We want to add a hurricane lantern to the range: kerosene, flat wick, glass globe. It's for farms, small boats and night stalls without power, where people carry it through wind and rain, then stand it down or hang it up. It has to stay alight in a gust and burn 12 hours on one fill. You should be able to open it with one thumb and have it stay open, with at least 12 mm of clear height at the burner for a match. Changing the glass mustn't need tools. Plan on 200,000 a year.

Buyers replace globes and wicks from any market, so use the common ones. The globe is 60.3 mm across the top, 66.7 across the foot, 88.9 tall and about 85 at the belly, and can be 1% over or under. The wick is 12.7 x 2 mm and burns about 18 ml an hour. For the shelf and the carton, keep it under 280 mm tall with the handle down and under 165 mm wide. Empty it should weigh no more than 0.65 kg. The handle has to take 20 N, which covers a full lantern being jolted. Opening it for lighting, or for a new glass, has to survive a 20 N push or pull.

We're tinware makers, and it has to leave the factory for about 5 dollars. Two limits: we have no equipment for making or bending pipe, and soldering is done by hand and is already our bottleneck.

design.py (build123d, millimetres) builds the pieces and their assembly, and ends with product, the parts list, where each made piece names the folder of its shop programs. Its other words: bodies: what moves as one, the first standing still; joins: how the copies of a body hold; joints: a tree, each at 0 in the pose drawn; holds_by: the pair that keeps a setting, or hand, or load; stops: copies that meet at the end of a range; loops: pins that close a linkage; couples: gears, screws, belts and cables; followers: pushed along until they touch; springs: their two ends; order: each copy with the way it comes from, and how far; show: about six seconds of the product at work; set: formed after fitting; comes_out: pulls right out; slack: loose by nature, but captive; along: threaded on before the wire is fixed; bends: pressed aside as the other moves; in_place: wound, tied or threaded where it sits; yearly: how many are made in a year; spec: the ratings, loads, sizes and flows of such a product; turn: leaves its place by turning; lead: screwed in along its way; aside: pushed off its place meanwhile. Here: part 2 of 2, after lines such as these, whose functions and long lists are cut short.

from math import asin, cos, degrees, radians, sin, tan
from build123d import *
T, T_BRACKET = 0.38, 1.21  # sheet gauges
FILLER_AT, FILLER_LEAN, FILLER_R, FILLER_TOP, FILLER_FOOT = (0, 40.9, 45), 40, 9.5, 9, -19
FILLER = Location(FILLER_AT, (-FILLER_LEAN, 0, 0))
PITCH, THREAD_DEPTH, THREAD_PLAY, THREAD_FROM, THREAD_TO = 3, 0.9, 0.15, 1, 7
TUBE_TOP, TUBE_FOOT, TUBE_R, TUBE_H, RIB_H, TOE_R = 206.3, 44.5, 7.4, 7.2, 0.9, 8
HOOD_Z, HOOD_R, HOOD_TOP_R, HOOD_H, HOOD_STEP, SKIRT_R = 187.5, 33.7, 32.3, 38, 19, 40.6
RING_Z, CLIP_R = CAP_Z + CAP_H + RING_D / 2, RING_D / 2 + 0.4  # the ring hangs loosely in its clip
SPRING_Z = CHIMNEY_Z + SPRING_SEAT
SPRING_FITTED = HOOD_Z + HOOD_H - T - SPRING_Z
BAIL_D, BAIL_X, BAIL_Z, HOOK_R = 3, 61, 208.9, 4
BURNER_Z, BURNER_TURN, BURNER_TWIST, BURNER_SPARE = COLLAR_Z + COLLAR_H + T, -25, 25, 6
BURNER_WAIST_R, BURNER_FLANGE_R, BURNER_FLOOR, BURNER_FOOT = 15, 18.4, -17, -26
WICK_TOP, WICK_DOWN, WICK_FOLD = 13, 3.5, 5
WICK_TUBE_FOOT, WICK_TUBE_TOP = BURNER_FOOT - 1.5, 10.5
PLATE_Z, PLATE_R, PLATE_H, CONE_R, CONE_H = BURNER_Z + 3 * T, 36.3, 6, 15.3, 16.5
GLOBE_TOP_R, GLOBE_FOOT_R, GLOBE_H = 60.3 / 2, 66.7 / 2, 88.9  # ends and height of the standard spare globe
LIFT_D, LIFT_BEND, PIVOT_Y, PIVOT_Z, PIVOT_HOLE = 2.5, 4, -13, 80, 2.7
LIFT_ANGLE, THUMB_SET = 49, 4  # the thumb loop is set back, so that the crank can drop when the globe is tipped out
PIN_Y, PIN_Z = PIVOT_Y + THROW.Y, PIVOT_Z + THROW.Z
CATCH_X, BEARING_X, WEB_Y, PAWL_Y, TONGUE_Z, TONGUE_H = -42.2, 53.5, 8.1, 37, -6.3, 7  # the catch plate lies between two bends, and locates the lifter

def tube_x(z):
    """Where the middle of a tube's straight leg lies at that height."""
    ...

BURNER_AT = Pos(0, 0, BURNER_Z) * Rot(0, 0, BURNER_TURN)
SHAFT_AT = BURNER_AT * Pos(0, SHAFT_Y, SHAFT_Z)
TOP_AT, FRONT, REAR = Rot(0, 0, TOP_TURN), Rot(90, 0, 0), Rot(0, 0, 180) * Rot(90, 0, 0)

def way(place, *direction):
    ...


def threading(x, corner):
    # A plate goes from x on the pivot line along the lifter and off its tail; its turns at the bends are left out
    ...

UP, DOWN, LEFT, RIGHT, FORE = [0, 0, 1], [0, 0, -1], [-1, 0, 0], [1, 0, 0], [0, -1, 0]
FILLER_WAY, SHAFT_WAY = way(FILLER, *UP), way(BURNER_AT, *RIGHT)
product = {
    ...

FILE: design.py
    "joints": [
        # To free the globe, the ring lifts the bell off it, the crank drops 24 degrees and the plate tips forward; lever and plate list only the lift
        {"name": "lever", "type": "hinge", "on": "frame", "moves": "crank", "at": [0, PIVOT_Y, PIVOT_Z], "axis": LEFT, "range": [0, LIFT_ANGLE], "holds_by": ["Lifter-1", "Catch plate-1"]},
        {"name": "plate", "type": "hinge", "on": "crank", "moves": "globe", "at": [0, PIN_Y, PIN_Z], "axis": RIGHT, "range": [0, LIFT_ANGLE + 1]},
        {"name": "chimney", "type": "slide", "on": "frame", "moves": "chimney", "at": [0, 0, HOOD_Z + HOOD_H], "axis": UP, "range": [-3.2, 25.3]},  # from the globe out to the ring pulled right up
        {"name": "ring", "type": "hinge", "on": "chimney", "moves": "ring", "at": [0, 0, RING_Z], "axis": way(TOP_AT, *LEFT), "slack": True},
        {"name": "bail", "type": "hinge", "on": "frame", "moves": "bail", "at": [0, 0, BAIL_Z], "axis": LEFT, "slack": True},
        {"name": "burner", "type": "hinge", "on": "frame", "moves": "burner", "at": [0, 0, BURNER_Z], "axis": UP, "range": [-BURNER_TWIST, 0], "holds_by": ["Burner body-1", "Collar-1"]},
        # The key has no stops; its range is that of the wick, from snuffed until its spare length is used up
        {"name": "key", "type": "hinge", "on": "burner", "moves": "key", "at": list(SHAFT_AT.position), "axis": SHAFT_WAY, "range": [-990, 64], "holds_by": ["Star wheel-1", "Wick-1"]},
        {"name": "wick", "type": "slide", "on": "burner", "moves": "wick", "at": [0, 0, BURNER_Z], "axis": UP, "comes_out": True, "range": [-WICK_DOWN, 54]},
        {"name": "filler cap", "type": "screw", "on": "frame", "moves": "filler cap", "at": FILLER_AT, "axis": FILLER_WAY, "pitch": PITCH, "range": [0, 1080], "comes_out": True,
         "holds_by": ["Gasket-1", "Filler neck-1"]},
    ],

    "stops": [{"joint": "lever", "at": 0, "between": ["Burner cone-1", "Burner top-1"]}, {"joint": "lever", "at": LIFT_ANGLE, "between": ["Lifter-1", "Catch plate-1"]}],
    "followers": [{"joint": "chimney", "between": ["Chimney-1", "Globe-1"], "toward": -1}],
    "loops": [{"between": ["chimney", "globe"], "type": "slot", "along": UP, "axis": RIGHT, "at": [0, 0, PLATE_Z + GLOBE_H - GLOBE_TOP_R / 2]}],  # the globe's rim rocks on the bell's seat, in the middle of its play, with no pin
    "couples": [{"follows": "wick", "drive": "key", "between": ["Wick-1", "Star wheel-1"], "friction": True}],
    "bends": [["Lifter-1", "Catch plate-1"], ["Wick-1", "Wick tube-1"]],
    "springs": [{"copy": "Spring-1", "from": ["chimney", [0, 0, SPRING_Z]], "to": ["frame", [0, 0, SPRING_Z + SPRING_FITTED]]}],
    "order": [
        {"put": ["Tank-1"]},
        {"put": ["Collar-1"], "from": UP, "travel": 20},
        {"group": "right tube", "steps": [{"put": ["Tube rear right-1"]}, {"put": ["Tube front right-1"], "from": FORE, "travel": 20}]},
        {"group": "left tube", "steps": [{"put": ["Tube rear left-1"]}, {"put": ["Tube front left-1"], "from": FORE, "travel": 20}]},
        {"group": "lifter", "steps": [{"put": ["Lifter-1"]}, {"put": ["Catch plate-1"], "path": threading(CATCH_X, 7)}, {"put": ["Bearing plate-1"], "path": threading(BEARING_X, 1)}]},
        {"put": ["@right tube"], "from": RIGHT, "travel": 50},
        {"put": ["Hood-1"], "from": LEFT, "travel": 80},
        {"put": ["@lifter"], "path": [[-6, 0, 0], [0, 0, 15], [0, -100, 0]]},
        {"put": ["@left tube"], "from": LEFT, "travel": 50},
        # Tank and hood are still open below, for clinching the tubes' tabs
        {"put": ["Hood sleeve-1"], "path": [[0, 0, -30], [0, 100, 0]]},
        {"put": ["Deck-1"], "from": DOWN, "travel": 60},
        {"put": ["Filler neck-1"], "from": FILLER_WAY, "travel": 35},
        {"put": ["Bottom-1"], "from": DOWN, "travel": 20},
        {"group": "burner", "steps": [  # the wheels are staked in the empty cup; the wick tube goes in leaning, and is swung upright onto them
            {"put": ["Burner body-1"]}, {"put": ["Star wheel-1", "Star wheel-2"], "from": UP, "travel": 30},
            {"put": ["Wick shaft-1"], "from": way(BURNER_AT, *LEFT), "travel": 40},
            {"put": ["Wick tube-1"], "turn": {"at": [0, 0, BURNER_Z + BURNER_FOOT + T / 2], "axis": SHAFT_WAY, "angle": 7}, "path": [way(BURNER_AT * Rot(7, 0, 0), 0, 0, 40)]},
            {"put": ["Burner top-1"], "from": UP, "travel": 20}]},
        {"put": ["@burner"], "turn": {"at": [0, 0, 0], "axis": DOWN, "angle": BURNER_TWIST}, "path": [[0, 0, 40], [0, 100, 0]]},
        {"put": ["Wick-1"], "in_place": "threaded"},
        {"put": ["Spring-1"], "path": [[0, 0, -45], [0, 100, 0]]},  # it goes in on the chimney, held short by hand
        {"put": ["Chimney-1"], "path": [[0, 0, -65], [0, 100, 0]]},
        {"group": "cap", "steps": [{"put": ["Top cap-1"]}, {"put": ["Pull ring-1"], "from": UP, "travel": 10}, {"put": ["Ring clip-1"], "from": UP, "travel": 10}]},
        {"put": ["@cap"], "from": UP, "travel": 20},
        {"group": "globe", "steps": [
            {"put": ["Globe plate-1"]}, {"put": ["Burner cone-1"], "from": DOWN, "travel": 25}, {"put": ["Hinge strap-1"], "from": DOWN, "travel": 10},
            {"put": ["Inner guard-1"], "path": [[10, 0, 0], [0, 0, 70]]}, {"put": ["Outer guard-1"], "path": [[-10, 0, 0], [0, 0, 4], [-100, 0, 0]]},
            {"put": ["Globe-1"], "from": UP, "travel": 70}]},
        {"put": ["@globe"], "path": [[0, 0, 13], [0, -110, 0]], "aside": {name: [0, 0, 23] for name in ("Chimney-1", "Top cap-1", "Ring clip-1", "Pull ring-1")}},
        {"put": ["Bail-1"], "from": FORE, "travel": 40},
        {"group": "filler cap", "steps": [{"put": ["Filler cap-1"]}, {"put": ["Gasket-1"], "from": way(FILLER, *DOWN), "travel": 15}]},
        {"put": ["@filler cap"], "path": [way(FILLER, 0, 0, 10), [0, 40, 0]], "lead": PITCH, "at": FILLER_AT},
    ],
    "spec": {"size": [147, 114, 399], "use": "held, outdoor",
             "hot": {"Burner cone-1": 250, "Wick tube-1": 150, "Burner top-1": 120, "Burner body-1": 70, "Globe plate-1": 150, "Globe-1": 130, "Chimney-1": 170, "Top cap-1": 200, "Pull ring-1": 120},
             "work": [{"drive": "lever", "by": "finger", "out": "chimney", "travel": 20}, {"drive": "key", "by": "finger", "out": "wick", "travel": 10}],
             "loads": [{"joint": "lever", "newtons": 20}, {"on": "Pull ring-1", "newtons": 20, "way": UP}, {"on": "Bail-1", "newtons": 20, "way": UP, "at": [0, 0, BAIL_Z + 188]}],
             "flows": [{"of": "air", "in": [tube_x(TUBE_TOP - 20), 0, TUBE_TOP - 20], "out": [0, 0, PLATE_Z + CONE_H - 2], "bore": 2},
                       {"of": "kerosene", "in": list((FILLER * Pos(0, 0, FILLER_TOP - 5)).position), "out": [0, 5, BURNER_Z + WICK_TUBE_FOOT - 2], "bore": 10}]},
    "show": [{"move": {"lever": LIFT_ANGLE}, "seconds": 1.5}, {"move": {"key": -60}, "seconds": 0.8}, {"light": True, "seconds": 0.5}, {"move": {"lever": 0}, "seconds": 1.2},
             {"move": {"key": 0}, "seconds": 0.8}, {"move": {"bail": 100}, "seconds": 1.2}],
}
